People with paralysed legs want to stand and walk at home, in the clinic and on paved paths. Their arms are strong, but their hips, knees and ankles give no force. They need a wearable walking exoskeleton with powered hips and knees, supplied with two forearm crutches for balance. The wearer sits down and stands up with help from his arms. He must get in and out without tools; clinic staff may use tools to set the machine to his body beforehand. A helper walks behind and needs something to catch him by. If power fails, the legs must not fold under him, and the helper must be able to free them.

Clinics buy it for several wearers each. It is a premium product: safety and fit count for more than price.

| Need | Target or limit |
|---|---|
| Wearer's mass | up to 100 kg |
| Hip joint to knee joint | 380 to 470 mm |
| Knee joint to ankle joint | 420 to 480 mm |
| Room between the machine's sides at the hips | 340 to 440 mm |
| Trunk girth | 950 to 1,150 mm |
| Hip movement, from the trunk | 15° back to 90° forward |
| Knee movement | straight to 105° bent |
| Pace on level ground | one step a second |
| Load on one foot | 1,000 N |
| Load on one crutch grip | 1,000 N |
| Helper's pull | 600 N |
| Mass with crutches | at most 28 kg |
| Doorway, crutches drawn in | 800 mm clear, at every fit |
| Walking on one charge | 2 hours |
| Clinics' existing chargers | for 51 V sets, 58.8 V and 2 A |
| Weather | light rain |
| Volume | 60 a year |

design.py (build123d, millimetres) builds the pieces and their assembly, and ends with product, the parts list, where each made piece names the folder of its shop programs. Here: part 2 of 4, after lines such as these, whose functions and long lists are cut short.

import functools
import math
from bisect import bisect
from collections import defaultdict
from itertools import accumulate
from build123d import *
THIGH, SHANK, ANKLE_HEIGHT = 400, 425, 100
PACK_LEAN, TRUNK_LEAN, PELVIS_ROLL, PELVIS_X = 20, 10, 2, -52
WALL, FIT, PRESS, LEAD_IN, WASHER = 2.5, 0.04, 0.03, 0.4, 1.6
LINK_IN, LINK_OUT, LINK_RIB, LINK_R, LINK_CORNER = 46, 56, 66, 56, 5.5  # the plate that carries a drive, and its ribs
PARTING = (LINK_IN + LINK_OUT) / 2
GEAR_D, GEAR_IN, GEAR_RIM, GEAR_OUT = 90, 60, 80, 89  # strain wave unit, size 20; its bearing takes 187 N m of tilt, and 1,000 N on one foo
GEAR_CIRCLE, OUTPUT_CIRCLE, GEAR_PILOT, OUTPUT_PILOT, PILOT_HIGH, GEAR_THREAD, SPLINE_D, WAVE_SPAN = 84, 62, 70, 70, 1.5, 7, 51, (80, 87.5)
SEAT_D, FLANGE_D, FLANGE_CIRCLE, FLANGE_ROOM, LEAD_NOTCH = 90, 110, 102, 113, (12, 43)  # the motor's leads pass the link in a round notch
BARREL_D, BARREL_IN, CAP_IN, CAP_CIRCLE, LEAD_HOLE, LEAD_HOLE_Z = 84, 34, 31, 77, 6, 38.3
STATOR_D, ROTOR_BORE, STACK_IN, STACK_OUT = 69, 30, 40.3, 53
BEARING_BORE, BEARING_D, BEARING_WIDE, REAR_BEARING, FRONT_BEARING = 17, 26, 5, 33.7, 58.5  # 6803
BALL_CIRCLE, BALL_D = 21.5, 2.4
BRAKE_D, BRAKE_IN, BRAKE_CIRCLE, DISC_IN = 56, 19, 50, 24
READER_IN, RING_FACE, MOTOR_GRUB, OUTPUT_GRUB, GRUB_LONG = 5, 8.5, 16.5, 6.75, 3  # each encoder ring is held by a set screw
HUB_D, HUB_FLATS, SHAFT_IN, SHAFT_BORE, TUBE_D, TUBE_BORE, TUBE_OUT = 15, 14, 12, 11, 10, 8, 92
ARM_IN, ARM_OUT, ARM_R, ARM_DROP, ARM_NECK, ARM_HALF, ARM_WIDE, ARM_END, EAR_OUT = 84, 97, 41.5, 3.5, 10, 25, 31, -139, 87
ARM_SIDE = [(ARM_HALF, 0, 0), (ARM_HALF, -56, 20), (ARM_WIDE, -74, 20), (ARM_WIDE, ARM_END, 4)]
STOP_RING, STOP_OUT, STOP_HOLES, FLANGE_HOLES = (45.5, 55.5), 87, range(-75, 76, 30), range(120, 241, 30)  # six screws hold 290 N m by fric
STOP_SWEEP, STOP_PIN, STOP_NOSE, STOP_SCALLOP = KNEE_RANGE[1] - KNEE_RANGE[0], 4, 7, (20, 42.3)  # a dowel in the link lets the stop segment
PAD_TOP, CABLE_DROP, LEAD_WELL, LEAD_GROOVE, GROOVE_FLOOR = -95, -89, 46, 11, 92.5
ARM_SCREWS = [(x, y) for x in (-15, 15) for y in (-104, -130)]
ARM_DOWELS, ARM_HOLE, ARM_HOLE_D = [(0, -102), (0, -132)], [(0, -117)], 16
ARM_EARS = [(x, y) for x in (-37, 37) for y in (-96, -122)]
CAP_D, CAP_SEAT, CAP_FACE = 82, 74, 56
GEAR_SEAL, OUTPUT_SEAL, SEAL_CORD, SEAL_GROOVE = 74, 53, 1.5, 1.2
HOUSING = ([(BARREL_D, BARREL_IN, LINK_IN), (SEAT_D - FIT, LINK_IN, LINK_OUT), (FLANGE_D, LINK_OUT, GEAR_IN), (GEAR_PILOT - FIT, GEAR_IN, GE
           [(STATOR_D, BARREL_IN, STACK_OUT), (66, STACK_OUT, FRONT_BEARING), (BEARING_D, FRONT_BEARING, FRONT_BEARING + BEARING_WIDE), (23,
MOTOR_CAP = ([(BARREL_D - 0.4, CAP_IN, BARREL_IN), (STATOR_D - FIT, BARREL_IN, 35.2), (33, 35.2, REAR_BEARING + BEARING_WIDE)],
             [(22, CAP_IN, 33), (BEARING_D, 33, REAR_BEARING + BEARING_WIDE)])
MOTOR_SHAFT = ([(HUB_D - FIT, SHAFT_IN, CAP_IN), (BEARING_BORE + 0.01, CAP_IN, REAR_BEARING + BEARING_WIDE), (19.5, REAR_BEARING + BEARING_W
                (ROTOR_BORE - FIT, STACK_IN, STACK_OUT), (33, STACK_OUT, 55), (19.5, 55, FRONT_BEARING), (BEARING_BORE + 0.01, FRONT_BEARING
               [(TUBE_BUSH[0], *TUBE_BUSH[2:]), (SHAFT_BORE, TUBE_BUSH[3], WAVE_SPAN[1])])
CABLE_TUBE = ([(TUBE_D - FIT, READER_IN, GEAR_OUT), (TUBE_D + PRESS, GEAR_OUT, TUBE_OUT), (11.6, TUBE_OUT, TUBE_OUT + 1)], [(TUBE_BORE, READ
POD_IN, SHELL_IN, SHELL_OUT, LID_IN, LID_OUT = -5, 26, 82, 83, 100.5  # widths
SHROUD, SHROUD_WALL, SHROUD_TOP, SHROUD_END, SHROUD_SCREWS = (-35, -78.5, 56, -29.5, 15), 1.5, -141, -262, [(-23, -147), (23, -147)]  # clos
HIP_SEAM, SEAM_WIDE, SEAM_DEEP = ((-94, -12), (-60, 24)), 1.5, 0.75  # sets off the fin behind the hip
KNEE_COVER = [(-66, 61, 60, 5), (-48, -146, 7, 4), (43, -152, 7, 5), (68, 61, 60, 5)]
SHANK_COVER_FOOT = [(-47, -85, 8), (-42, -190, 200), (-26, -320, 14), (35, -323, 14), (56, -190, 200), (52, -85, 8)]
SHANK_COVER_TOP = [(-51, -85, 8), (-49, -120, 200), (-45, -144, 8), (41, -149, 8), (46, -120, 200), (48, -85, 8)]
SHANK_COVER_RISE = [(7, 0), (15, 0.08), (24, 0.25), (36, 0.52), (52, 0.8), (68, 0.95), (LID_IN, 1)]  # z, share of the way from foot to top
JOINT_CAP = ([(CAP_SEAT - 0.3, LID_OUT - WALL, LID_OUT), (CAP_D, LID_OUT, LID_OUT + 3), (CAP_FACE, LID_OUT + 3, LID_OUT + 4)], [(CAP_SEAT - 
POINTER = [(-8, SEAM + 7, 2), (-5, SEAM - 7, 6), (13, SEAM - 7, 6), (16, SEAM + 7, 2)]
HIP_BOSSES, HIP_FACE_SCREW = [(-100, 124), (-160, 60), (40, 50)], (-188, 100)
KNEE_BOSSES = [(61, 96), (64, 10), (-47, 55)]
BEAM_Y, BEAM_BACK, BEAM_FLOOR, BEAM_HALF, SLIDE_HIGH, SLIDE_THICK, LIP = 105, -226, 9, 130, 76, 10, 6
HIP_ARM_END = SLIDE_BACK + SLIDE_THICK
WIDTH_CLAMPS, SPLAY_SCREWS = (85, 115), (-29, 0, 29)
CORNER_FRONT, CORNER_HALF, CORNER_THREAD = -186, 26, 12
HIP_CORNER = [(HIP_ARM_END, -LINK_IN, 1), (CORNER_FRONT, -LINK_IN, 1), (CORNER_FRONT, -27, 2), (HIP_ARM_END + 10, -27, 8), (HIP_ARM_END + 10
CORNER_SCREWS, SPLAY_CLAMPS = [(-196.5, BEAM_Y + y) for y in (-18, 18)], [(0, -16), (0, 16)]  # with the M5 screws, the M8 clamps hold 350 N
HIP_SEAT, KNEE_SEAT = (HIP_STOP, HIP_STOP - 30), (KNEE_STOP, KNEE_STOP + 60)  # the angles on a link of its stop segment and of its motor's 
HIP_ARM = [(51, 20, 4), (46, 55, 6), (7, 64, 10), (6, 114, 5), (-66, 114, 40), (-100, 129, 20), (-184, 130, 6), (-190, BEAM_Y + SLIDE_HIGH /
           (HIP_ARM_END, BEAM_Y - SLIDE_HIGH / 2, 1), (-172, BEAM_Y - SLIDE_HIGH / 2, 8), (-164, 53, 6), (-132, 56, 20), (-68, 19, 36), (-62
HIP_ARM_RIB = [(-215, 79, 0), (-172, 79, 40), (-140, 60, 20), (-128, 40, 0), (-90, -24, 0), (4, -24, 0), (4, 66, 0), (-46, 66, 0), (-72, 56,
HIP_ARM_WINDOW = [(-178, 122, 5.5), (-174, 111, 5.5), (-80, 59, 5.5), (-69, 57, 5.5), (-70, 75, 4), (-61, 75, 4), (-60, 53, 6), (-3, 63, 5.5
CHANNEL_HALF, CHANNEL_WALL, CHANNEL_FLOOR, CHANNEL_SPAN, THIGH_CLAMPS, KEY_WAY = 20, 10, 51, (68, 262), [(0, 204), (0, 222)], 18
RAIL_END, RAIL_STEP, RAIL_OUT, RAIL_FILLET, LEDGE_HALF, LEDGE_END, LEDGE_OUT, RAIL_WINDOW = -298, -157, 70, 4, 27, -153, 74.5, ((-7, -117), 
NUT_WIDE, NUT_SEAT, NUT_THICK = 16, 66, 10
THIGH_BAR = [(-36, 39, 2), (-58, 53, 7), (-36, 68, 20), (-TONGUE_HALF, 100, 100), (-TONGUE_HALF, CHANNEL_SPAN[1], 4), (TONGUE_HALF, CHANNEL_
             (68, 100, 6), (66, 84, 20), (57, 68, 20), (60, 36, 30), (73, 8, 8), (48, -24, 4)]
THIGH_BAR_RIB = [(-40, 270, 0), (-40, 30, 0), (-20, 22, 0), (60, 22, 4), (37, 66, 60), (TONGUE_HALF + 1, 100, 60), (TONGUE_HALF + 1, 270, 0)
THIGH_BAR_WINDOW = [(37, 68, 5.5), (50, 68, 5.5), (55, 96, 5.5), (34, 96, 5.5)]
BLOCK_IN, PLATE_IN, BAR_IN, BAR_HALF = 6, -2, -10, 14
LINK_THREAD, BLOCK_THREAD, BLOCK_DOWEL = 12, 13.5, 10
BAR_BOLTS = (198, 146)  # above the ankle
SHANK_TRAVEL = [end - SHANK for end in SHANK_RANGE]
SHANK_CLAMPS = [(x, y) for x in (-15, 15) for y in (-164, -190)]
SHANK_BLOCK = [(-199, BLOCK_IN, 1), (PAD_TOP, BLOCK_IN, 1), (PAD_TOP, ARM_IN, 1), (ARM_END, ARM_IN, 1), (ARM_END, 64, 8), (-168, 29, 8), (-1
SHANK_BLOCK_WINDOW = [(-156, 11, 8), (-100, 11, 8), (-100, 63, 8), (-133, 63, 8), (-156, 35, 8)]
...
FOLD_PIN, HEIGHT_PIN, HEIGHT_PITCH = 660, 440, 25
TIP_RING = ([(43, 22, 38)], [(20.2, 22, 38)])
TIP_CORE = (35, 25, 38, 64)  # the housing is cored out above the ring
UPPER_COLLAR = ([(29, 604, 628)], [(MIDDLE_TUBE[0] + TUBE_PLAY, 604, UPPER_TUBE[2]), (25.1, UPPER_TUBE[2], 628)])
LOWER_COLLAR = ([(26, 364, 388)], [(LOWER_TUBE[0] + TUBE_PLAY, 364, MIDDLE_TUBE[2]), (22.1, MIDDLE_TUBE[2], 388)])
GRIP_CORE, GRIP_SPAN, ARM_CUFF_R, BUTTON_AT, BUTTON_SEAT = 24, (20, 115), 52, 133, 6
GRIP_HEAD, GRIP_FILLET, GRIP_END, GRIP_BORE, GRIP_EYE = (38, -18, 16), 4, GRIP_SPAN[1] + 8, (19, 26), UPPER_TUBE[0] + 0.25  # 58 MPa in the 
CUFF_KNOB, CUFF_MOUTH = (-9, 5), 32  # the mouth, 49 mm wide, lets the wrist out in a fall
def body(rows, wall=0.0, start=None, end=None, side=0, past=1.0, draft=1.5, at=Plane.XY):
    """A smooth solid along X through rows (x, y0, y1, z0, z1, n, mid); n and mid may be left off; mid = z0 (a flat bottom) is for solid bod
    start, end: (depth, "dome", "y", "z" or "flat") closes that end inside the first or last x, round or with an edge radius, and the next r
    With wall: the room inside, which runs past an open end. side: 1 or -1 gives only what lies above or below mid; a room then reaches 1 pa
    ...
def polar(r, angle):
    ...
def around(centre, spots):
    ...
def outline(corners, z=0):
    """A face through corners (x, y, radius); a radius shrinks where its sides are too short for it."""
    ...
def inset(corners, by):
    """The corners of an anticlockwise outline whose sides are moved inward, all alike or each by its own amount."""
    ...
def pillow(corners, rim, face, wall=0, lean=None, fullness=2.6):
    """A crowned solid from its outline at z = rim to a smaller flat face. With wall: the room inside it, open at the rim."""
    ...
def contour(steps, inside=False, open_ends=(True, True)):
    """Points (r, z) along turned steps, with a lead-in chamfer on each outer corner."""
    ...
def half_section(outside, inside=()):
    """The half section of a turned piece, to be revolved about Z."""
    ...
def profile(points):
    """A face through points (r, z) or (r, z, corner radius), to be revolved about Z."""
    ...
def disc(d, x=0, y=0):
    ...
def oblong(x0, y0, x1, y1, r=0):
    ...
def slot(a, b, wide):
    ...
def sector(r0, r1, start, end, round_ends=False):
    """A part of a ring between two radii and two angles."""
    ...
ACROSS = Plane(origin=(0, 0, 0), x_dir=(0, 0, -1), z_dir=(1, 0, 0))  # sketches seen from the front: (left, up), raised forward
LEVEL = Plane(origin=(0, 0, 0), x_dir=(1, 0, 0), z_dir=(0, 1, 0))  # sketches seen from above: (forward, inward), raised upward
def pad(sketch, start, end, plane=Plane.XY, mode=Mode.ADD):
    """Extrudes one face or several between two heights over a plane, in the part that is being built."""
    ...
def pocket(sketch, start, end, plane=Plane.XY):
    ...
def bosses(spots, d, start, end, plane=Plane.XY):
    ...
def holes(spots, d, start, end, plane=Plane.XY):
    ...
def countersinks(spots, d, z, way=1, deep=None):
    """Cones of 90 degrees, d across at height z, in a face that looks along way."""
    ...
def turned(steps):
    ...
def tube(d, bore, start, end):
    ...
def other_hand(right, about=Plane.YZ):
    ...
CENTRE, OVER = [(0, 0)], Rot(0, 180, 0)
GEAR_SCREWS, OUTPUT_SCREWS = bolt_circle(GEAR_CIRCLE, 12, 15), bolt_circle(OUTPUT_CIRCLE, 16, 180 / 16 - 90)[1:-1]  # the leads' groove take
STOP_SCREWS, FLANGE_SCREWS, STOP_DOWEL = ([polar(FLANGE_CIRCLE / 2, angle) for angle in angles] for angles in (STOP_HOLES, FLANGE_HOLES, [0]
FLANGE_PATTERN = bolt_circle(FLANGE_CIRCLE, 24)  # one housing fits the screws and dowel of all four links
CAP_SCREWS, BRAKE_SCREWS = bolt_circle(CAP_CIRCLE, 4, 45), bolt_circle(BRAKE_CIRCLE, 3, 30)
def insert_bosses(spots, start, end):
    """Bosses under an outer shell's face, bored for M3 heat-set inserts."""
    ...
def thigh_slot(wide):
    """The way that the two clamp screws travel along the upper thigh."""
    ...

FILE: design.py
@functools.cache
def make_knee_cover_right():
    with BuildPart() as cover:
        add(pillow(KNEE_COVER, LID_IN, LID_OUT))
        add(pillow(KNEE_COVER, LID_IN, LID_OUT, WALL), mode=Mode.SUBTRACT)
        holes(CENTRE, CAP_SEAT, LID_IN, LID_OUT + 1)
        insert_bosses(ARM_EARS, EAR_OUT, LID_OUT - 1.5)
    return cover.part


def shank_skin(wall=0):
    rings = []
    for z, share in SHANK_COVER_RISE:
        corners = [tuple(a + (b - a) * share for a, b in zip(foot, top)) for foot, top in zip(SHANK_COVER_FOOT, SHANK_COVER_TOP)]
        rings.append(outline(inset(corners, wall), z - wall).outer_wire())
    return Solid.make_loft(rings)


@functools.cache
def make_shank_cover_right():
    with BuildPart() as cover:
        add(shank_skin())
        add(shank_skin(WALL), mode=Mode.SUBTRACT)
        bosses(ARM_EARS, 8, LID_IN - 1, ARM_IN)
        holes(ARM_EARS, 3.4, LID_IN - WALL, ARM_IN)
        pocket(oblong(-ARM_HALF - 0.5, ARM_END - 0.5, ARM_HALF + 0.5, CABLE_DROP + 1.5), LID_IN - 10, ARM_IN)
        pocket(oblong(-7, -330, 7, -300), BLOCK_IN, BLOCK_IN + 4.5)  # the ankle bar's bolt heads pass here
    return cover.part


def make_joint_cap():
    with BuildPart() as cap:
        revolve(half_section(*JOINT_CAP), Axis.Z)
    return cap.part


def make_length_pointer():
    with BuildPart() as pointer:
        pad(outline(POINTER), LID_IN + 2, LID_IN + 10)
        fillet(pointer.edges().group_by(Axis.Z)[-1], 1.5)
    return pointer.part


def pack_skin(wall=0):
    return body(PACK, wall, start=(8, "flat"), end=(8, "flat"), draft=0, at=Plane(origin=(0, 0, 0), x_dir=(0, 1, 0), z_dir=(-1, 0, 0)))


@functools.cache
def pack_shell():
    with BuildPart() as room:
        add(pack_skin(WALL))
        pocket(outline(inset(PACK_WAIST, -WALL)), -160, 160)
        split(bisect_by=LEVEL.offset(PACK[0][0] + PACK_FLOOR))
    with BuildPart() as shell:
        add(pack_skin())
        pocket(outline(PACK_WAIST), -160, 160)
        add(room.part, mode=Mode.SUBTRACT)
    return shell.part


def lid_seat(play=0):
    """The pack's window, tapered so that its rim stands square to the skin."""
    return Solid.make_loft([ACROSS.offset(x) * outline(inset(PACK_WINDOW, by + play)).outer_wire() for x, by in ((-310, -12), (-240, 16))], ruled=True)


@functools.cache
def pack_frame():
    """The white part of the pack, before it is parted into housing and hood."""
    with BuildPart() as frame:
        add(pack_shell())
        add(lid_seat(), mode=Mode.SUBTRACT)
        pocket(oblong(-90, WINDOW_SILL, 90, 0, 22), -320, -260, ACROSS)
        pocket([slot(a, b, 7) for a, b in PACK_VENTS], -160, 160)
        pocket(oblong(-BEAM_HALF - 0.5, BEAM_Y - SLIDE_HIGH / 2 - LIP - 0.5, BEAM_HALF + 0.5, BEAM_Y + SLIDE_HIGH / 2 + LIP + 0.5), BEAM_BACK - 0.5, -200, ACROSS)
        pocket(oblong(-80, 165, 80, 241, 10), BEAM_BACK - 0.5, -200, ACROSS)
        pocket([oblong(z - 6, y - 10, z + 6, y + 11, 1) for z, y in RIB_SCREWS[::2]], BEAM_BACK - 0.5, -200, ACROSS)
        holes(REST_SCREWS, 4.5, BEAM_BACK - 0.5, -200, ACROSS)
        holes([HANDLE[0][:2]], HANDLE_D + 1, -160, 160)
    return frame.part


def make_pack_housing():
    with BuildPart() as housing:
        add(pack_frame())
        split(bisect_by=LEVEL.offset(HOOD_SEAM - 0.2), keep=Keep.BOTTOM)
    return housing.part


PANEL_SPOTS = [(PANEL_X, z) for z in PANEL.values()]
LID_EDGE = Plane(origin=(-257, LID_TOP, 0), z_dir=(1, 1, 0))  # square to the skin at the lid's top edge


def within_lid(by):
    with BuildPart() as room:
        add(lid_seat(by))
        split(bisect_by=LID_EDGE.offset(-by), keep=Keep.BOTTOM)
    return room.part


def lid_rim(outer, inner, shallow, deep):
    """A band along the lid's edge above the hood's seam: between two distances in from that edge, and two depths under the skin."""
    with BuildPart() as band:
        add(within_lid(outer))
        split(bisect_by=LEVEL.offset(HOOD_SEAM + 0.2), keep=Keep.TOP)
        add(within_lid(inner), mode=Mode.SUBTRACT)
        add(pack_skin(shallow), mode=Mode.INTERSECT)
        add(pack_skin(deep), mode=Mode.SUBTRACT)
    return band.part


def make_lid_gasket():
    return lid_rim(1.5, 1.5 + GASKET_WIDE, WALL + GASKET_ROOM - GASKET_THICK, WALL + GASKET_ROOM)


def make_pack_hood():
    floor = WALL + GASKET_ROOM
    with BuildPart() as hood:
        add(pack_frame())
        split(bisect_by=LEVEL.offset(HOOD_SEAM + 0.2), keep=Keep.TOP)
        add(lid_rim(-4, -1, WALL / 2, floor + LEDGE_THICK / 2))
        add(lid_rim(-3.5, LEDGE_WIDE, floor, floor + LEDGE_THICK))
        bosses(PANEL_SPOTS, 31, PANEL_Y - 3, PANEL_Y + 8.5, LEVEL)
        holes(PANEL_SPOTS, 27, PANEL_Y, PANEL_Y + 20, LEVEL)
        holes(PANEL_SPOTS, PANEL_HOLE + 0.3, PANEL_Y - 3, PANEL_Y, LEVEL)
    return hood.part


def make_pack_lid():
    with BuildPart() as posts:
        bosses(LID_SCREWS, 13, -320, PLATE_BACK, ACROSS)
        add(pack_skin(WALL / 2), mode=Mode.INTERSECT)
    with BuildPart() as lid:
        add(pack_shell())
        add(lid_seat(0.5), mode=Mode.INTERSECT)
        split(bisect_by=LEVEL.offset(LID_TOP), keep=Keep.BOTTOM)
        add(posts.part)
        holes(LID_SCREWS, 8.5, -320, PLATE_BACK - LUG_THICK, ACROSS)
        holes(LID_SCREWS, 4.5, PLATE_BACK - LUG_THICK, PLATE_BACK, ACROSS)
    return lid.part


PACK_IN_TRUNK = Rot(0, 0, TRUNK_LEAN - PACK_LEAN)


def make_back_rest():
    """The black wedge between pack and wearer, drawn upright with the trunk. It covers the cross beam and the ribs."""
    side, across = Plane(PACK_IN_TRUNK), Plane(PACK_IN_TRUNK * ACROSS.location)
    corners = [(*tuple(side.from_local_coords(c[:2]))[:2], c[2]) for c in BACK_REST]
    corners[-2:] = [(BELT_BACK, y, 3) for _, y, _ in corners[-2:]]
    with BuildPart() as rest:
        pad(outline(corners), -REST_HALF, REST_HALF)
        pocket(outline(inset(corners, [REST_WALL] * (len(corners) - 2) + [WALL, REST_WALL])), REST_WALL - REST_HALF, REST_HALF - REST_WALL)
        pocket(oblong(REST_WALL - REST_HALF, -58, REST_HALF - REST_WALL, 242), -230, -186, across)
        pad([oblong(z - 6, y - 6, z + 6, y + 6, 2) for z, y in REST_SCREWS], REST_REAR, -130, across)
        pocket(oblong(-150, -150, 150, 350), BELT_BACK, 0, ACROSS)
        holes(BELT_SCREWS, 6, BELT_BACK - WALL, BELT_BACK, ACROSS)
        holes(REST_SCREWS, 5, PACK_FRONT, PACK_FRONT + 10, across)
        holes([TIE_AT], HANDLE_D + 1, -150, 150, side)
        pocket(oblong(-240, BEAM_Y - 46, -192, BEAM_Y + 46, 5), -150, 150, side)  # the slides and leg leads pass here
        holes([(way * z, BEAM_Y) for z in WIDTH_CLAMPS for way in (-1, 1)], 16, -190, -120, across)  # for the key that sets the width
        pocket([oblong(-58, y0, 58, y1, 14) for y0, y1 in ((-10, 110), (130, 250))] + [oblong(z, 205, z + 52, 255, 8) for z in (-130, 78)], BELT_BACK - WALL - 0.5, BELT_BACK, ACROSS)
    return rest.part


def make_trunk_rib():
    """Drawn upright with the trunk."""
    front, across = BELT_BACK - WALL, Plane(PACK_IN_TRUNK * ACROSS.location)
    back = [(*tuple(Plane(PACK_IN_TRUNK).from_local_coords(c[:2]))[:2], c[2]) for c in RIB_BACK]
    with BuildPart() as rib:
        pad(outline(back + [(front, y, 3) for y in RIB_FRONT]), -RIB_THICK / 2, RIB_THICK / 2)
        pocket([outline(RIB_WINDOW), disc(TIE_D + 0.25, *TIE_AT)], -RIB_THICK / 2, RIB_THICK / 2, Plane(PACK_IN_TRUNK))
        holes([RIB_CLIP], 4, -RIB_THICK / 2, RIB_THICK / 2, Plane(PACK_IN_TRUNK))
        blind_threads([(0, y) for y in BELT_ROWS], 5, front, -RIB_THREAD, ACROSS)
        blind_threads([(0, y) for y in RIB_FEET], 5, BEAM_BACK, RIB_THREAD, across)
    return rib.part


def make_tie_tube():
    with BuildPart() as tie:
        add(tube(TIE_D, HANDLE_D, -TIE_HALF, TIE_HALF))
        for way in (-1, 1):
            holes(CENTRE, HANDLE_D + 0.25, *sorted((way * TIE_HALF, way * (TIE_SOCKET - 1))))
        holes([(way * TIE_PIN_Z, 0) for way in (-1, 1)], TIE_PIN_D, -TIE_D, TIE_D, ACROSS)
    return tie.part


@functools.cache
def make_handle_right():
    with BuildPart() as handle:
        with BuildLine():
            FilletPolyline(HANDLE, radius=HANDLE_BEND)
        with BuildSketch(Plane(HANDLE[0])):
            Circle(HANDLE_D / 2)
            Circle(HANDLE_D / 2 - HANDLE_WALL, mode=Mode.SUBTRACT)
        sweep()
        holes([(-TIE_PIN_Z, TIE_AT[1])], TIE_PIN_D, TIE_AT[0] - TIE_D, TIE_AT[0] + TIE_D, ACROSS)
    return handle.part


def make_handle_left():
    return other_hand(make_handle_right(), Plane.XY)


def make_handle_plug():
    return turned(HANDLE_PLUG)


# ================================================================ cuffs, harness and shoes
def rolled(r, thick, angle, wide):
    with BuildPart() as band:
        pad(sector(r, r + thick, -angle / 2, angle / 2), -wide / 2, wide / 2)
    return band.part


BUCKLE_SEAT, ANCHOR_SEAT = (Rot(0, 0, angle) * Plane.YZ.offset(CUFF_R).location * Rot(0, 0, 180) for angle in (THIGH_BUCKLE, THIGH_ANCHOR))


def buckle_screws(webbing):
    return [(0, way * (webbing / 2 + 5.5)) for way in (-1, 1)]


CUFF_RING = Pos(CUFF_CENTRE[0], 0, CUFF_CENTRE[2]) * LEVEL.location  # cuff, bow and strap are drawn from above, about the thigh's middle
CUFF_SIDE = Plane(CUFF_RING.inverse())
BOW_CENTRE = Rot(0, 0, THIGH_BUCKLE) * Pos(CUFF_R - BOW_R, STRAP_FLAT)
BOW_SCREW_SEATS = [Rot(0, 0, angle) * Plane.YZ.offset(CUFF_BORE).location for angle in BOW_SCREWS]


def make_thigh_cuff():
    """A shell that spreads the bow's load, thick at its ends for buckle and strap. It is the same above and below, so one cuff serves both legs."""
    half = CUFF_HIGH / 2
    with BuildPart() as cuff:
        pad(sector(CUFF_BORE, CUFF_R, *CUFF_ARC, True), -half, half)
        pocket(sector(CUFF_BORE + CUFF_WALL, BOW_R, *CUFF_LANDS), -half, half)
        pocket(sector(CUFF_BORE + CUFF_WALL, BOW_R, BOW_TIP - 0.5, CUFF_LANDS[1]), -BOW_THICK / 2 - 0.2, BOW_THICK / 2 + 0.2)
        holes([(x, 0) for x in BOW_LEGS], BOW_WELL + 1, -10, BOW_BACK, CUFF_SIDE)
        with Locations([seat * OVER for seat in BOW_SCREW_SEATS]):
            CounterSinkHole(1.7, 3.36, CUFF_WALL + 1, 90)
        for spots, seat in ((buckle_screws(WEBBING), BUCKLE_SEAT), (ANCHOR_SCREWS, ANCHOR_SEAT)):
            holes(spots, 5, CUFF_BORE - CUFF_R - 1, 0, Plane(seat))
    return cuff.part


def bow_plan():
    (x, _, z), half = CUFF_CENTRE, CHANNEL_WALL / 2
    with BuildSketch() as plan:
        add(BOW_CENTRE * disc(2 * BOW_R))
        add(oblong(-2 * BOW_R, z - BOW_BACK, BOW_LEGS[1] + half - x, BOW_R), mode=Mode.INTERSECT)
        add([oblong(leg - half - x, z - LINK_IN, leg + half - x, z) for leg in BOW_LEGS])
        add(sector(CUFF_BORE + CUFF_WALL, 2 * BOW_R, BOW_TIP, CUFF_ARC[1]), mode=Mode.INTERSECT)
        fillet([v for v in plan.vertices() if abs(v.Y - z + BOW_BACK) < 3 and v.X < BOW_LEGS[1] - x], 4)
    return plan.sketch.face()


def make_cuff_bow():
    with BuildPart() as bow:
        pad(bow_plan(), -BOW_THICK / 2, BOW_THICK / 2)
        for x, seat in zip(BOW_LEGS, BOW_SEATS):
            holes([(x, 0)], 5.3, seat, LINK_IN, CUFF_SIDE)
            holes([(x, 0)], BOW_WELL, -10, seat, CUFF_SIDE)
        for seat in BOW_SCREW_SEATS:
            holes(CENTRE, 3, 0, CUFF_WALL + BOW_THREAD, Plane(seat))
    return bow.part


def make_thigh_liner():
    return rolled(*THIGH_LINER)


def make_thigh_strap():
    t = WEBBING_THICK
    with BuildPart() as strap:
        pad([sector(CUFF_R, CUFF_R + t, STRAP_END, THIGH_BUCKLE), BOW_CENTRE * oblong(BOW_R, -STRAP_FLAT, BOW_R + t, 0), BOW_CENTRE * sector(BOW_R, BOW_R + t, 0, THIGH_TAIL)], -WEBBING / 2, WEBBING / 2)
        holes(ANCHOR_SCREWS, 4.5, -1, t, Plane(ANCHOR_SEAT))
    return strap.part


def make_calf_strap():
    """Its eye lies on a boss between calf shell and outer bar; its other end closes on the shell by hook and loop."""
    t, r, (outer_end, inner_end) = WEBBING_THICK, CALF_STRAP_BEND, CALF_STRAP_ENDS
    inside, outside = ([(outer_end, -CALF_SIDE - by, 0), (CALF_STRAP_FRONT + by, -CALF_SIDE - by, r + by), (CALF_STRAP_FRONT + by, by - CALF_STRAP_IN, r + by), (inner_end, by - CALF_STRAP_IN, 0)] for by in (0, t))
    with BuildPart() as strap:
        pad(outline(outside + inside[::-1]), -CALF_STRAP_WIDE / 2, CALF_STRAP_WIDE / 2, LEVEL)
        holes(CENTRE, STRAP_EYE, CALF_STRAP_IN - t, BAR_IN)
    return strap.part


def make_calf_liner():
    return rolled(*CALF_LINER)


def make_shin_liner():
    return rolled(*SHIN_LINER)


def calf_skin(wall=0):
    rings = []
    for y, x, r in CALF:
        half, front = r - wall, 60 + wall - x
        back = Edge.make_three_point_arc((0, half), (-half, 0), (0, -half))
        sides = Wire.make_polygon([(0, -half), (front, -half), (front, half), (0, half)], close=False)
        rings.append(LEVEL.offset(y) * Pos(x, r - CALF_SIDE) * Wire([back, *sides.edges()]))
    return Solid.make_loft(rings)


@functools.cache
def make_calf_shell_right():
    (x, y, z), (_, strap_y), (buckle_x, buckle_y) = CALF_SEAT, OUTER_BAR_SCREWS[0], SHIN_BUCKLE
    lining = CALF_SIDE - CALF_WALL
    with BuildPart() as room:
        add(calf_skin(CALF_WALL))
        pocket(Pos(x, -z) * sector(CALF_SEAT_R, CALF_SEAT_R + 2 * CALF_WALL, 112, 248), y - CALF_SEAT_HIGH / 2, y + CALF_SEAT_HIGH / 2, LEVEL)  # seat for the liner
    with BuildPart() as shell:
        add(calf_skin())
        pad([outline(CALF_TAB), oblong(-12, strap_y + 20, 12, OUTER_BAR_TOP, 4)], BAR_IN - 6, BAR_IN)  # lands for the outer bar
        pad(outline(CALF_TAB), INNER_FACE, INNER_FACE + 7)  # tab for the inner bar
        pad(oblong(CALF_STRAP_ENDS[1], strap_y - 20, 24, strap_y + 20, 3), CALF_STRAP_IN, -108)  # land for the calf strap
        pad(oblong(buckle_x - BUCKLE_HALF, buckle_y - 24, buckle_x + BUCKLE_HALF, buckle_y + 24, 4), SHIN_IN, -140)  # land for the shin buckle
        bosses([CALF_STAY], 14, lining, PLATE_IN)
        pad(slot(SOLE_PLUG, (SOLE_PLUG[0], 24), SOLE_PLUG_D + 4), SOLE_PLUG_SPAN[1] - 14, SOLE_PLUG_SPAN[1] - 2, LEVEL)  # eye for the shoe's plug
        holes([SOLE_PLUG], SOLE_PLUG_D + 0.2, *SOLE_PLUG_SPAN, LEVEL)
        add(room.part, mode=Mode.SUBTRACT)
        pocket(outline(CALF_FRONT), -160, 0)
        holes([(0, up) for up in BAR_BOLTS], 8, BAR_IN - 1, BAR_IN)  # for the tips of the bar's bolts
        holes(TAB_SCREWS, 5, BAR_IN - 6, BAR_IN)
        holes(TAB_SCREWS, 5, INNER_FACE, INNER_FACE + 7)
        holes(around(SHIN_BUCKLE, buckle_screws(SHIN_WEBBING)), 5, SHIN_IN, SHIN_IN + 10)
        bosses(OUTER_BAR_SCREWS[:1], STRAP_EYE - 0.5, CALF_SIDE - 1, BAR_IN)
        holes([*OUTER_BAR_SCREWS, CALF_STAY], 4.5, lining, PLATE_IN)
        holes([*OUTER_BAR_SCREWS, CALF_STAY], 9.4, lining - 3, lining + 1)
        countersinks([*OUTER_BAR_SCREWS, CALF_STAY], 8.96, lining + 1, -1)
        holes([*OUTER_BAR_SCREWS, CALF_STAY], 10, -160, FOOT_Z)  # for the driver
        pocket([Pos(0, SHANK) * way for way in shank_slots()], -30, BAR_IN)  # for the key that sets the shank's length
    return shell.part

@functools.cache
def make_shin_pad_right():
    """A hollow gate. Its two lugs lie above and below the shin leaf, and it opens until its notch meets the shank plate."""
    (x, y, z), (low, high) = SHIN_CENTRE, LEAF_SPAN
    with BuildPart() as core:
        pad(outline(inset(SHIN_PAD, 3)), SHIN_IN + 7, -28)
        holes([(x, -z)], 2 * (SHIN_R + 3), -190, -80, LEVEL)
    with BuildPart() as shin:
        pad(outline(SHIN_PAD), SHIN_IN, PLATE_IN - GATE_PLAY)
        fillet(shin.edges().group_by(Axis.Z)[0] + shin.edges().group_by(Axis.Z)[-1], 3)
        holes([(x, -z)], 2 * SHIN_R, -190, -80, LEVEL)
        add(core.part, mode=Mode.SUBTRACT)
        holes(around((-z, y), [(0, -18), (0, 18)]), 14, x, x + SHIN_R + 5, ACROSS)  # lets the powder out
        pocket(oblong(40, low - GATE_PLAY, 130, high + GATE_PLAY), -LEAF[3] - GATE_PLAY, PLATE_IN)
        pocket(oblong(GATE_PIVOT[0] + 5, low - 2, 130, high + 2), -2 * GATE_PIVOT[1] - BLOCK_IN, PLATE_IN)
        holes([GATE_PIVOT, GATE_LOCK], GATE_PIN + GATE_PLAY, -190, -80, LEVEL)
        holes([GATE_LOCK], 20, LOCK_SEAT, -80, LEVEL)
        holes([GATE_LOCK], 12, -190, LOCK_SEAT - LOCK_GRIP + 0.5, LEVEL)  # the face that the pin's balls catch under
        holes(SHIN_ANCHORS, 5, SHIN_IN, SHIN_IN + 7)
    return shin.part


def make_shin_leaf():
    """The fixed half of the gate's hinge. Drawn from above, about its middle height."""
    rear, outer, front, inner = LEAF
    half, r = (LEAF_SPAN[1] - LEAF_SPAN[0]) / 2, (inner - outer) / 2
    with BuildPart() as leaf:
        pad(outline([(rear, outer, 1), (front, outer, r), (front, inner, r), (rear, inner, 3)]), -half, half)
        holes([GATE_PIVOT], GATE_PIN, -half, half)
        holes([GATE_LOCK], GATE_PIN + 0.03, -half, half)
        holes([(x, y - SHIN_CENTRE[1]) for x, y in SHIN_SCREWS], 6, -inner, -outer, Plane.XZ)
    return leaf.part


def make_lock_pin():
    """Its two balls stand out to 7 mm until its button is pressed; they are drawn pressed in"""
    r, balls = GATE_PIN / 2 - 0.02, -LOCK_GRIP - 1
    with BuildPart() as pin:
        revolve(profile([(0, -LOCK_LONG), (r, -LOCK_LONG, 1), (r, 0), (5, 0), (5, 6), (8, 6, 1), (8, 10, 2), (0, 10)]), Axis.Z)
        for way in (-1, 1):
            holes([(0, balls)], 2, *sorted((way * (r - 0.6), way * GATE_PIN)), Plane.YZ)
        with Locations([(way * (r - 1.3), 0, balls) for way in (-1, 1)]):
            Sphere(1.25, rotation=(0, 0, 90))
    return pin.part


def belt_line(out=0):
    """The outline round the wearer's trunk, out from the belts' outer face."""
    rear, front, half = BELT_BACK - out, BELT_FRONT + out, BELT_HALF + out
    return outline([(rear, -half, BELT_REAR_R + out), (front, -half, BELT_FRONT_R + out), (front, half, BELT_FRONT_R + out), (rear, half, BELT_REAR_R + out)])


def belt(start, end):
    with BuildPart() as band:
        pad(belt_line(), start, end)
        pocket(belt_line(-BELT_THICK), start, end)
        pocket(oblong(0, -BELT_GAP / 2, 200, BELT_GAP / 2), start, end)
        holes([(y, z) for y, z in BELT_SCREWS if start < z < end], 5.5, BELT_BACK, 0, Plane.YZ)
    return band.part


def make_corset():
    return belt(*CORSET)


def make_waist_belt():
    return belt(*WAIST_BELT)


def make_hip_belt():
    return belt(*HIP_BELT)


STRAP_CORNER, STRAP_LOOP = Pos(BELT_FRONT - BELT_FRONT_R, BELT_HALF - BELT_FRONT_R), Pos(BELT_FRONT + WEBBING_THICK + BUCKLE_BAR_R, BUCKLE_BAR)


def sewn_strap(wrap):
    """Seen from above: webbing from the wearer's side round a belt's front, and so many degrees round the buckle's bar."""
    t, (x, y, _) = WEBBING_THICK, STRAP_CORNER.position
    return [oblong(STRAP_START, BELT_HALF, x, BELT_HALF + t), STRAP_CORNER * sector(BELT_FRONT_R, BELT_FRONT_R + t, 0, 90), oblong(BELT_FRONT, BUCKLE_BAR, BELT_FRONT + t, y),
            STRAP_LOOP * sector(BUCKLE_BAR_R, BUCKLE_BAR_R + t, 180, 180 + wrap)]


def make_trunk_strap():
    t, over = WEBBING_THICK, WEBBING_THICK + 2 * BUCKLE_BAR_R
    tail = [oblong(BELT_FRONT + over, BUCKLE_BAR, BELT_FRONT + over + t, STRAP_CORNER.position.Y), STRAP_CORNER * sector(BELT_FRONT_R + over, BELT_FRONT_R + over + t, 0, STRAP_TAIL)]
    with BuildPart() as strap:
        pad(sewn_strap(180) + tail, -WEBBING / 2, WEBBING / 2)
    return strap.part


def make_back_pad():
    with BuildPart() as cushion:
        pad(outline(BACK_PAD), 0, 10)
        pocket([slot((x, y), (2 * x, y), BELT_WASHER[0] + 1) for x, y in BELT_SCREWS], 0, 10)
    return cushion.part


def make_buckle(webbing):
    """The strap runs right through, under the cam's lever."""
    half = webbing / 2
    with BuildPart() as buckle:
        pad(oblong(-BUCKLE_HALF, -half - 11, BUCKLE_HALF, half + 11, 4), 0, 7)
        fillet(buckle.edges().group_by(Axis.Z)[-1], 1)
        pocket(oblong(-BUCKLE_HALF, -half - 0.3, BUCKLE_HALF, half + 0.3), 0, WEBBING_THICK)
        pocket(oblong(-7, 2 - half, -4, half - 2, 1), 0, 7)
        holes(buckle_screws(webbing), 4.5, 0, 7)
        holes(buckle_screws(webbing), 8, BUCKLE_FOOT, 7)
    return buckle.part


def make_belt_buckle():
    """A strap is looped round the bar at each side, and locks on it under pull."""
    half, mouth = WEBBING / 2 + 0.3, BUCKLE_BAR - BUCKLE_BAR_R - WEBBING_THICK
    with BuildPart() as buckle:
        pad(oblong(-32, -29, 32, 29, 3), 0, 9)
        fillet(buckle.edges().group_by(Axis.Z)[-1], 2)
        pocket([oblong(way * mouth, -half, way * 32, half) for way in (-1, 1)], 0, 9)
        bosses([(way * BUCKLE_BAR, WEBBING_THICK + BUCKLE_BAR_R) for way in (-1, 1)], 2 * BUCKLE_BAR_R, -half, half, Plane.XZ)
        pocket([oblong(-9, way * 23, 9, way * 26, 1) for way in (-1, 1)], 0, 9)
    return buckle.part


def shoe_plan(heel, toe, seat, arch, ball):
    side = [(heel, seat - 15, 34), (-36, seat, 50), (0.25 * toe, arch, 100), (0.68 * toe, ball, 80), (toe, 0.62 * ball, 30)]
    return [(x, -y, r) for x, y, r in side] + side[::-1]


def shoe_last(wall=0):
    return Solid.make_loft([outline([(x, y - math.copysign(wall, y), r) for x, y, r in shoe_plan(heel + wall, toe - wall, *halves)], z - wall).outer_wire() for z, heel, toe, *halves in SHOE])


def make_shoe_upper():
    with BuildPart() as seams:
        pad([slot(*ends, SEAM_WIDE) for ends in SHOE_SEAMS], -70, 70, Plane.XZ)
        add(shoe_last(SEAM_DEEP), mode=Mode.SUBTRACT)
    with BuildPart() as upper:
        add(shoe_last())
        add(seams.part, mode=Mode.SUBTRACT)
        bosses([(73, 120), (86, 108), (100, 95), (114, 84), (130, 74)], 6, -16, 16, Plane.XZ)  # laces
        add(shoe_last(3), mode=Mode.SUBTRACT)
        pocket(outline(SHOE_COLLAR), -70, 70, Plane.XZ)
    return upper.part


def make_shoe_sole():
    _, heel, toe, *halves = SHOE[0]
    plan = outline([(x, y * 1.05, r) for x, y, r in shoe_plan(heel - 2, toe + 3, *halves)])
    with BuildPart() as sole:
        pad(plan, 0, SOLE)
        fillet(sole.edges().group_by(Axis.Z)[0], 4)
        pocket((plan - outline(shoe_plan(heel, toe, *halves))).face(), *SOLE_GROOVE)
        pocket(outline(TOE_SPRING), -70, 70, Plane.XZ)
        holes(SOLE_SENSORS, 20, SOLE - 1, SOLE)
        pocket([slot(SOLE_SENSORS[0], SOLE_SENSORS[-1], 5), slot(*SOLE_SENSORS[1:3], 5), *(slot((SOLE_LEAD[0], way * SOLE_LEAD[1]), (SOLE_FORK, 0), 5) for way in (-1, 1))], SOLE - 3.5, SOLE)  # channels for the sensors' leads
    return sole.part


# ================================================================ crutch
FOREARM_PLANE = Plane(Pos(0, 0, CRUTCH_KNEE) * Rot(0, -CRUTCH_BEND, 0) * Pos(0, 0, FOREARM))
GRIP_PLANE = Plane(Pos(0, 0, GRIP_AT) * Rot(0, 90 - GRIP_RISE, 0))


def make_crutch_upper_tube():
    d, wall, start = UPPER_TUBE
    with BuildPart() as shaft:
        with BuildLine():
            FilletPolyline((0, 0, start), (0, 0, CRUTCH_KNEE), FOREARM_PLANE.origin, radius=CRUTCH_BEND_R)
        with BuildSketch(Plane.XY.offset(start)):
            Circle(d / 2)
            Circle(d / 2 - wall, mode=Mode.SUBTRACT)
        sweep()
        holes([(0, FOLD_PIN), (0, GRIP_AT)], 6, -d, d, Plane.XZ)
    return shaft.part


def pierced_tube(d, wall, start, end, heights):
    with BuildPart() as shaft:
        add(tube(d, d - 2 * wall, start, end))
        holes([(0, z) for z in heights], 6, -d, d, Plane.XZ)
    return shaft.part


def make_crutch_middle_tube():
    return pierced_tube(*MIDDLE_TUBE, (HEIGHT_PIN, FOLD_PIN))


HEIGHT_HOLES = [HEIGHT_PIN + HEIGHT_PITCH * k for k in range(-3, 4)]


def make_crutch_lower_tube():
    return pierced_tube(*LOWER_TUBE, HEIGHT_HOLES)


def make_upper_collar():
    return turned(UPPER_COLLAR)


def make_lower_collar():
    return turned(LOWER_COLLAR)


def make_crutch_handle():
    """Drawn along the grip. The crutch's tube passes through its head, and a pin through both."""
    (head, back, front), r, (bore, floor) = GRIP_HEAD, GRIP_CORE / 2, GRIP_BORE
    with BuildPart() as handle:
        revolve(profile([(0, back), *contour([GRIP_HEAD]), (r, front, GRIP_FILLET), (r, GRIP_END - LEAD_IN), (r - LEAD_IN, GRIP_END), (0, GRIP_END)]), Axis.Z)
        revolve(profile([(0, floor - 0.3 * bore), (bore / 2, floor), (bore / 2, GRIP_END), (0, GRIP_END)]), Axis.Z, mode=Mode.SUBTRACT)
        holes(CENTRE, GRIP_EYE, GRIP_AT - head, GRIP_AT + head, Plane(GRIP_PLANE.location.inverse()))
        holes(CENTRE, 6, -head, head, Plane.XZ)
    return handle.part


def make_handle_collar():
    """Blends the handle's head into the tube below it."""
    with BuildPart() as collar:
        revolve(profile([(0, GRIP_AT - 40), (15, GRIP_AT - 40), (17.5, GRIP_AT - 12), (0, GRIP_AT - 12)]), Axis.Z)
        holes(CENTRE, UPPER_TUBE[0] + 0.3, GRIP_AT - 40, GRIP_AT)
        holes(CENTRE, GRIP_HEAD[0] + 0.3, -30, 30, GRIP_PLANE)
    return collar.part


def make_crutch_grip():
    start, end = GRIP_SPAN
    with BuildPart() as grip:
        revolve(profile([(GRIP_CORE / 2 + 0.05, start), (15.5, start), (18, (start + end) / 2, 200), (15.5, end), (GRIP_CORE / 2 + 0.05, end)]), Axis.Z)
    return grip.part


def make_remote_pod():
    start = GRIP_SPAN[1]
    with BuildPart() as pod:
        revolve(profile([(0, start), (20, start, 4), (20, start + 32, 11), (0, start + 32)]), Axis.Z)
        holes(CENTRE, GRIP_CORE + 0.2, start, start + 8)
        for d, floor, mouth in ((18.5, -BUTTON_SEAT, 25), (3.4, -25, 0), (6.4, -25, -BUTTON_SEAT - 4)):
            holes([(0, BUTTON_AT)], d, floor, mouth, Plane.XZ)
    return pod.part


def make_remote_button():
    with BuildPart() as button:
        revolve(profile([(0, -BUTTON_SEAT), (9, -BUTTON_SEAT), (9, 19), (7.5, 19), (7.5, 23, 2), (0, 23)]), Axis.Z)
        holes(CENTRE, 3, -BUTTON_SEAT, 0)
    return button.part


def make_crutch_cuff():
    """Drawn about the top of the forearm tube."""
    ring = Plane(Pos(ARM_CUFF_R + 10, 0, 4) * Rot(0, -10, 0))
    with BuildPart() as cuff:
        revolve(profile([(0, -62), (15, -62), (18, -20, 40), (19, 14, 12), (0, 14)]), Axis.Z)
        bosses([CUFF_KNOB], 26, -21, 21, Plane.XZ)  # the cuff's pivot, in one with it
        for way in (-1, 1):
            holes([CUFF_KNOB], 10, *sorted((way * 20, way * 21)), Plane.XZ)
        pad(sector(ARM_CUFF_R - 4, ARM_CUFF_R, CUFF_MOUTH, 360 - CUFF_MOUTH, True), -21, 21, ring)
        holes(CENTRE, 2 * ARM_CUFF_R - 8.4, -24, 24, ring)
        holes(CENTRE, UPPER_TUBE[0] + 0.2, -62, 0)
    return cuff.part


def make_tip_housing():
    with BuildPart() as housing:
        revolve(profile([(0, 10), (10, 10), (10, 38), (20.5, 38, 2), (20, 70, 30), (12, 92, 20), (11.5, 104), (0, 104)]), Axis.Z)
        holes(CENTRE, LOWER_TUBE[0] + 0.2, LOWER_TUBE[2], 104)
        add(tube(*TIP_CORE), mode=Mode.SUBTRACT)
    return housing.part


def make_tip_ring():
    return turned(TIP_RING)


def make_ferrule():
    with BuildPart() as ferrule:
        revolve(profile([(0, 0), (22, 0, 6), (22, 14, 6), (19, 22), (10.05, 22), (10.05, 10), (0, 10)]), Axis.Z)
    return ferrule.part


def make_height_clip():
    r = MIDDLE_TUBE[0] / 2
    with BuildPart() as clip:
        pad(sector(r, r + 1.6, -20, 200, True), -6, 6)
        bosses(CENTRE, 5.9, -r - 1, r - 0.5, Plane.XZ)
    return clip.part


def make_spring_pin(d, long):
    return tube(d + FIT, 0.6 * d, -long / 2, long / 2)


# ================================================================ drive module
PITCH = {2.5: 0.45, 3: 0.5, 4: 0.7, 5: 0.8, 6: 1, 8: 1.25}


def blind_threads(spots, d, face, deep, plane=Plane.XY):
    """Tapped holes from a face, drilled three pitches past the thread; deep is negative from above."""
    end = face + deep
    holes(spots, d, *sorted((face, end)), plane)
    holes(spots, d - PITCH[d], *sorted((end, end + math.copysign(3 * PITCH[d], deep))), plane)


def make_drive_housing():
    with BuildPart() as housing:
        revolve(half_section(*HOUSING), Axis.Z)
        holes(FLANGE_PATTERN, 4.3, LINK_OUT, GEAR_IN)
        blind_threads(GEAR_SCREWS, 3, GEAR_IN, -GEAR_THREAD)
        blind_threads(CAP_SCREWS, 3, BARREL_IN, 8)
        holes([(0, -LEAD_HOLE_Z)], LEAD_HOLE, STATOR_D / 2 - 1, BARREL_D / 2, LEVEL)
    return housing.part


def make_motor_cap():
    with BuildPart() as cap:
        revolve(half_section(*MOTOR_CAP), Axis.Z)
        holes(CAP_SCREWS, 3.4, CAP_IN, BARREL_IN)
        holes(BRAKE_SCREWS, 2.5, CAP_IN, BARREL_IN + 2)
    return cap.part


def beyond_flats(play=0):
    return [oblong(-HUB_D, way * (HUB_FLATS + play) / 2, HUB_D, way * HUB_D) for way in (-1, 1)]


def make_motor_shaft():
    """Two flats drive the brake's disc, which slips on by hand."""
    with BuildPart() as shaft:
        revolve(half_section(*MOTOR_SHAFT), Axis.Z)
        pocket(beyond_flats(), SHAFT_IN, CAP_IN)
    return shaft.part


def make_cable_tube():
    return turned(CABLE_TUBE)


def make_stop_segment():
    """Half a ring round the gear, on the housing's flange. The output arm's flanks lie flat on its two ends."""
    scallop, reach = STOP_SCALLOP
    with BuildPart() as segment:
        pad(sector(*STOP_RING, -100, 100), GEAR_IN, STOP_OUT)
        pocket([Rot(0, 0, 180 + way * STOP_SWEEP / 2) * oblong(20, -ARM_HALF, 80, ARM_HALF) for way in (-1, 1)], GEAR_IN, STOP_OUT)
        fillet(segment.edges().filter_by(Axis.Z).sort_by_distance((0, 0, GEAR_IN))[:2], STOP_NOSE)  # clears the fillets of the arm's neck
        holes([polar(reach, angle) for angle in (-60, -30, 30, 60)], scallop, GEAR_IN, STOP_OUT)
        holes(STOP_SCREWS + STOP_DOWEL, 4.2, GEAR_IN, STOP_OUT)
    return segment.part


def make_output_arm():
    with BuildPart() as arm:
        with BuildSketch(Plane.XY.offset(ARM_IN)) as plan:
            with Locations((0, -ARM_DROP)):  # the rim is thickest where the arm leaves it
                Circle(ARM_R)
            add(outline([(-x, y, r) for x, y, r in ARM_SIDE] + ARM_SIDE[::-1]))
            fillet([v for v in plan.vertices() if abs(math.hypot(v.X, v.Y + ARM_DROP) - ARM_R) < 0.01 and v.Y < -ARM_HALF], ARM_NECK)
        extrude(amount=ARM_OUT - ARM_IN)
        pad(oblong(-41, -127, 41, -91, 4), ARM_IN, EAR_OUT)
        fillet([e for e in arm.edges().filter_by(Axis.Z) if abs(abs(e.center().X) - ARM_WIDE) < 0.01 and e.length < 4], 3.2)
        holes(CENTRE, OUTPUT_PILOT, ARM_IN, GEAR_OUT)
        countersinks(CENTRE, OUTPUT_PILOT + 2 * LEAD_IN, ARM_IN, -1, 1)
        holes(CENTRE, TUBE_D, GEAR_RIM, ARM_OUT)
        holes(CENTRE, LEAD_WELL, TUBE_OUT, ARM_OUT)
        pocket(slot((0, 0), (0, CABLE_DROP), LEAD_GROOVE), GROOVE_FLOOR, ARM_OUT)  # the leads lie side by side in this groove
        pocket(slot((0, CABLE_DROP + 12), (0, CABLE_DROP), LEAD_GROOVE), ARM_IN, ARM_OUT)
        holes(OUTPUT_SCREWS, 3.4, GEAR_OUT, ARM_OUT)
        holes(ARM_SCREWS, 6.6, ARM_IN, ARM_OUT)
        countersinks(ARM_SCREWS, 13.44, ARM_OUT)
        holes(ARM_DOWELS, 6, ARM_IN, ARM_OUT)
        holes(ARM_HOLE, ARM_HOLE_D, ARM_IN, ARM_OUT)
        holes(ARM_EARS, 3.4, ARM_IN, EAR_OUT)
    return arm.part


def make_motor_stator():
    with BuildPart() as stator:
        revolve(profile([(22, 35.7, 2), (32.5, 35.7, 2), (32.5, STACK_IN), ((STATOR_D - FIT) / 2, STACK_IN), ((STATOR_D - FIT) / 2, STACK_OUT), (32.5, STACK_OUT), (32.5, 57.8, 2), (22, 57.8, 2),
                         (21, STACK_OUT), (21, STACK_IN)]), Axis.Z)
    return stator.part


def make_motor_rotor():
    return tube(41, ROTOR_BORE, STACK_IN, STACK_OUT)


def seal_groove(bore, start, end):
    revolve(Plane.XZ * oblong(bore / 2 - 0.3, start, bore / 2 + SEAL_CORD + 0.3, end), Axis.Z, mode=Mode.SUBTRACT)


def make_flexspline():
    """The gear's fixed part: its hat-shaped spline on the crossed roller bearing's outer ring."""
    pilot, cup, brim = GEAR_PILOT / 2, SPLINE_D / 2 - 0.2, GEAR_IN + 3
    with BuildPart() as spline:
        revolve(profile([(pilot, GEAR_IN), (GEAR_D / 2, GEAR_IN), (GEAR_D / 2, GEAR_RIM), (pilot + FIT, GEAR_RIM), (pilot + FIT, brim),
                         (cup, brim), (cup, WAVE_SPAN[1]), (cup - 0.6, WAVE_SPAN[1]), (cup - 0.6, brim - 0.8), (pilot, brim - 0.8)]), Axis.Z)
        seal_groove(GEAR_SEAL, GEAR_IN, GEAR_IN + SEAL_GROOVE)
        holes(GEAR_SCREWS, 3.4, GEAR_IN, GEAR_RIM)
    return spline.part


def make_circular_spline():
    with BuildPart() as spline:
        revolve(half_section([(OUTPUT_PILOT - FIT, GEAR_IN + 3.1, GEAR_OUT)], [(SPLINE_D, GEAR_IN + 3.1, GEAR_OUT)]), Axis.Z)
        holes(OUTPUT_SCREWS, 3, GEAR_OUT - GEAR_THREAD, GEAR_OUT)
        seal_groove(OUTPUT_SEAL, GEAR_OUT - SEAL_GROOVE, GEAR_OUT)
    return spline.part


def make_wave_generator():
    start, end = WAVE_SPAN
    return turned(([(24, start, start + 1), (SPLINE_D - 1.7, start + 1, end)], [(HUB_D, start, end)]))


def make_o_ring(bore):
    with BuildPart() as seal:
        Torus((bore + SEAL_CORD) / 2, SEAL_CORD / 2)
    return seal.part


def make_bearing_inner():
    """With its row of balls, which holds the outer ring along the axis."""
    with BuildPart() as ring:
        add(tube(19.9, BEARING_BORE, 0, BEARING_WIDE))
        with Locations((0, 0, BEARING_WIDE / 2)):
            Torus(BALL_CIRCLE / 2, BALL_D / 2)
    return ring.part


def make_bearing_outer():
    with BuildPart() as ring:
        add(tube(BEARING_D, 20, 0, BEARING_WIDE))
        with Locations((0, 0, BEARING_WIDE / 2)):
            Torus(BALL_CIRCLE / 2, (BALL_D + FIT) / 2, mode=Mode.SUBTRACT)
    return ring.part


def make_wave_washer():
    return tube(25.6, 22.4, 33, REAR_BEARING)


def make_brake_body():
    with BuildPart() as brake:
        revolve(profile([(12, BRAKE_IN), (BRAKE_D / 2, BRAKE_IN), (BRAKE_D / 2, CAP_IN), (12, CAP_IN), (12, 29.55), (21.5, 29.55), (21.5, 27.45), (12, 27.45)]), Axis.Z)
        holes(BRAKE_SCREWS, 2.8, BRAKE_IN, CAP_IN)
    return brake.part


def make_brake_disc():
    with BuildPart() as rotor:
        revolve(half_section([(21, DISC_IN, 27.5), (42, 27.5, 29.5), (19, 29.5, CAP_IN)]), Axis.Z)
        pocket((disc(HUB_D) - beyond_flats(FIT)).face(), DISC_IN, CAP_IN)
    return rotor.part


def make_encoder_head():
    with BuildPart() as head:
        revolve(half_section([(BRAKE_D, READER_IN, BRAKE_IN)], [(18, READER_IN, RING_FACE - 0.7), (43, RING_FACE - 0.7, BRAKE_IN)]), Axis.Z)
        holes(BRAKE_SCREWS, 2.8, READER_IN, BRAKE_IN)
    return head.part


def encoder_ring(steps, grub):
    with BuildPart() as ring:
        revolve(half_section(*steps), Axis.Z)
        holes([(0, -grub)], 2, 0, 12, LEVEL)
    return ring.part


def make_motor_ring():
    return encoder_ring(([(31, RING_FACE, SHAFT_IN + 1), (21, SHAFT_IN + 1, DISC_IN)], [(20, RING_FACE, SHAFT_IN), (HUB_D, SHAFT_IN, DISC_IN)]), MOTOR_GRUB)


def make_output_ring():
    return encoder_ring(([(16, READER_IN, RING_FACE), (18, RING_FACE, RING_FACE + 3)], [(TUBE_D, READER_IN, RING_FACE + 3)]), OUTPUT_GRUB)


def bare_board(size, spots):
    with BuildPart() as board:
        with BuildSketch():
            RectangleRounded(*size, 3)
            with Locations(spots):
                Circle(1.6, mode=Mode.SUBTRACT)
        extrude(amount=BOARD_THICK)
    return board.part


def make_driver_board():
    return bare_board(DRIVER_SIZE, DRIVER_HOLES)


def make_main_board():
    return bare_board(PACK_BOARD_SIZE, PACK_BOARD_HOLES)


def make_power_board():
    return bare_board(PACK_BOARD_SIZE, PACK_BOARD_HOLES)


# ================================================================ links
def link_plan(corners):
    """A link's outline, blended into the ring that carries its drive."""
    with BuildSketch() as plan:
        Circle(LINK_R, align=Align.CENTER)
        add(outline(corners))
        lines = plan.edges().filter_by(GeomType.LINE)
        fillet([v for line in lines for v in line.vertices() if abs(math.hypot(v.X, v.Y) - LINK_R) < 0.01], LINK_CORNER)
    return plan.sketch.face()


def swung(spots, angle):
    return [tuple(Vector(spot).rotate(Axis.Z, angle))[:2] for spot in spots]


def lead_notch(seat):
    return disc(LEAD_NOTCH[0], *polar(LEAD_NOTCH[1], seat[1]))


def ribbed_link(corners, rib, window, seat, driver, cover_bosses):
    """A thick plate, faced down round its rib, with the seat of a drive."""
    pad(link_plan(corners), LINK_IN, LINK_RIB)
    pocket((disc(600) - outline(rib)).face(), LINK_OUT, LINK_RIB)
    holes(CENTRE, FLANGE_ROOM, LINK_OUT, LINK_RIB)
    holes(CENTRE, SEAT_D, LINK_IN, LINK_OUT)
    countersinks(CENTRE, SEAT_D + 2 * LEAD_IN, LINK_OUT, deep=1)
    pocket([outline(window), lead_notch(seat)], LINK_IN, LINK_RIB)
    holes(swung(STOP_SCREWS + FLANGE_SCREWS, seat[0]), 4, LINK_IN, LINK_OUT)
    holes(swung(STOP_DOWEL, seat[0]), STOP_PIN, LINK_IN, LINK_OUT)
    blind_threads(around(driver, DRIVER_HOLES), 3, LINK_IN, LINK_THREAD)
    holes(cover_bosses, 3.4, LINK_IN, LINK_OUT)


@functools.cache
def make_hip_arm_right():
    ends = [(-PARTING, BEAM_Y + y) for y in SPLAY_SCREWS]
    with BuildPart() as arm:
        ribbed_link(HIP_ARM, HIP_ARM_RIB, HIP_ARM_WINDOW, HIP_SEAT, HIP_DRIVER, HIP_BOSSES)
        blind_threads([HIP_FACE_SCREW], 4, LINK_RIB, -LINK_THREAD)
        holes(CORNER_SCREWS, 8.5, LINK_IN, LINK_RIB)
        blind_threads(ends, 5, HIP_ARM_END, LINK_THREAD, ACROSS)
    return arm.part


def make_hip_corner():
    """The angle between hip arm and width slide. Drawn from above: X forward, Y inward, Z up from the beam's middle line."""
    screws = [(x, y - BEAM_Y) for x, y in CORNER_SCREWS]
    with BuildPart() as corner:
        pad(outline(HIP_CORNER), -CORNER_HALF, CORNER_HALF)
        holes(SPLAY_CLAMPS, 8, HIP_ARM_END, CORNER_FRONT, Plane.YZ)
        blind_threads(screws, 8, LINK_IN, -CORNER_THREAD, Plane.XZ)
    return corner.part


def thigh_channel():
    return oblong(-CHANNEL_HALF, CHANNEL_SPAN[0], CHANNEL_HALF, CHANNEL_SPAN[1] + 12, 8)


@functools.cache
def make_thigh_bar_right():
    with BuildPart() as bar:
        ribbed_link(THIGH_BAR, THIGH_BAR_RIB, THIGH_BAR_WINDOW, KNEE_SEAT, KNEE_DRIVER, KNEE_BOSSES)
        pocket(thigh_channel(), CHANNEL_FLOOR, LINK_RIB)
        holes(THIGH_CLAMPS, 8.2, LINK_IN, CHANNEL_FLOOR)
        blind_threads([(x, CUFF_CENTRE[1]) for x in BOW_LEGS], 5, LINK_IN, LINK_THREAD)
    return bar.part


def rail_plan():
    return oblong(0.05 - CHANNEL_HALF, RAIL_END, CHANNEL_HALF - 0.05, PAD_TOP, 4)

def make_thigh_rail():
    with BuildPart() as rail:
        pad(rail_plan(), CHANNEL_FLOOR, RAIL_OUT)
        with BuildSketch(Plane.XY.offset(RAIL_OUT)) as ledge:
            add([rail_plan(), oblong(-LEDGE_HALF, LEDGE_END, LEDGE_HALF, PAD_TOP, 3)])
            fillet([v for v in ledge.vertices() if abs(v.Y - LEDGE_END) < 0.01 and abs(v.X) < CHANNEL_HALF], 3.2)
        extrude(amount=LEDGE_OUT - RAIL_OUT)
        pocket(oblong(-ARM_IN, RAIL_END - 10, -RAIL_OUT, RAIL_STEP, RAIL_FILLET), -LEDGE_HALF, LEDGE_HALF, ACROSS)
        pad(oblong(-ARM_HALF + 3, ARM_END, ARM_HALF - 3, PAD_TOP, 4), LEDGE_OUT, ARM_IN)
        pocket([slot(*RAIL_WINDOW), thigh_slot(8.2)], CHANNEL_FLOOR, ARM_IN)
        pocket(thigh_slot(NUT_WIDE), NUT_SEAT, LEDGE_OUT)
        blind_threads(ARM_SCREWS, 6, ARM_IN, -BLOCK_THREAD)
        holes(ARM_DOWELS, 6, CHANNEL_FLOOR, ARM_IN)
        holes(SHROUD_SCREWS, 3, RAIL_OUT, LEDGE_OUT)
    return rail.part


def make_nut_plate():
    with BuildPart() as plate:
        pad(slot(*THIGH_CLAMPS, NUT_WIDE - 0.6), NUT_SEAT, NUT_SEAT + NUT_THICK)
        holes(THIGH_CLAMPS, 8, NUT_SEAT, NUT_SEAT + NUT_THICK)
    return plate.part


def make_shank_block():
    """Brings the shank in from the knee's output to the side of the wearer's leg. Drawn from the front: X up the shank, Y outward."""
    outward = Plane(origin=(0, 0, 0), x_dir=(0, 0, 1), z_dir=(0, 1, 0))
    with BuildPart() as block:
        pad(outline(SHANK_BLOCK), -ARM_HALF, ARM_HALF)
        pocket(outline(SHANK_BLOCK_WINDOW), -ARM_HALF, ARM_HALF)
        holes(BLOCK_HOLES, BLOCK_HOLE_D, -ARM_HALF, ARM_HALF)
        blind_threads(ARM_SCREWS, 6, ARM_IN, -BLOCK_THREAD, outward)
        blind_threads(SHANK_CLAMPS, 6, BLOCK_IN, BLOCK_THREAD, outward)
        holes(ARM_DOWELS, 6, ARM_IN - BLOCK_DOWEL, ARM_IN, outward)
        with Locations([outward * Pos(*spot, ARM_IN - BLOCK_DOWEL) for spot in ARM_DOWELS]):
            Cone(0, 2.5, 1.5, align=(Align.CENTER, Align.CENTER, Align.MAX), mode=Mode.SUBTRACT)
    return block.part


def shank_slots():
    """The ways that the block's four screws travel when the shank's length is set."""
    return [slot((x, top + SHANK_TRAVEL[1]), (x, low + SHANK_TRAVEL[0]), 6.2) for (x, top), (_, low) in (SHANK_CLAMPS[:2], SHANK_CLAMPS[2:])]


def shin_slots():
    return [slot((x + SHIN_RANGE[0], y), (x + SHIN_RANGE[1], y), 6.2) for x, y in SHIN_SCREWS]


def make_shank_plate():
    with BuildPart() as plate:
        pad(outline(SHANK_PLATE), PLATE_IN, BLOCK_IN)
        pocket([*shank_slots(), *shin_slots(), outline(SHANK_PLATE_WINDOW)], PLATE_IN, BLOCK_IN)
        holes([(0, y - SHANK) for y in BAR_BOLTS], 6.1, PLATE_IN, BLOCK_IN)
        holes([STRUT_TOP], 6.1, PLATE_IN, BLOCK_IN)
        holes(around((0, -SHANK), [CALF_STAY]), 4, PLATE_IN, BLOCK_IN)
    return plate.part


def along_bar(spots):
    return [(y, x) for x, y in spots]


def ankle_bar(side, tapped=(), bolts=()):
    """Drawn lying along X from the ankle's axis."""
    thick = PLATE_IN - BAR_IN
    with BuildPart() as bar:
        pad(outline([(x, -y, r) for x, y, r in side] + side[::-1]), 0, thick)
        for spots, d in ((CENTRE, BUSH_D), (TAB_SCREWS, 4.5), ([*HEAD_SCREW, *tapped], 4), (bolts, 6)):
            for spot in along_bar(spots):
                holes([spot], d, 0, thick)
        pocket([slot(*along_bar(ends), FLUTE_WIDE) for ends in HEAD_FLUTES], thick - FLUTE_DEEP, thick)
    return bar.part


def make_outer_ankle_bar():
    return ankle_bar(OUTER_BAR, OUTER_BAR_SCREWS, [(0, y) for y in BAR_BOLTS])


def make_inner_ankle_bar():
    return ankle_bar(INNER_BAR)


def make_ankle_pad():
    return tube(*ANKLE_PAD)


def make_ankle_bush():
    return turned(ANKLE_BUSH)
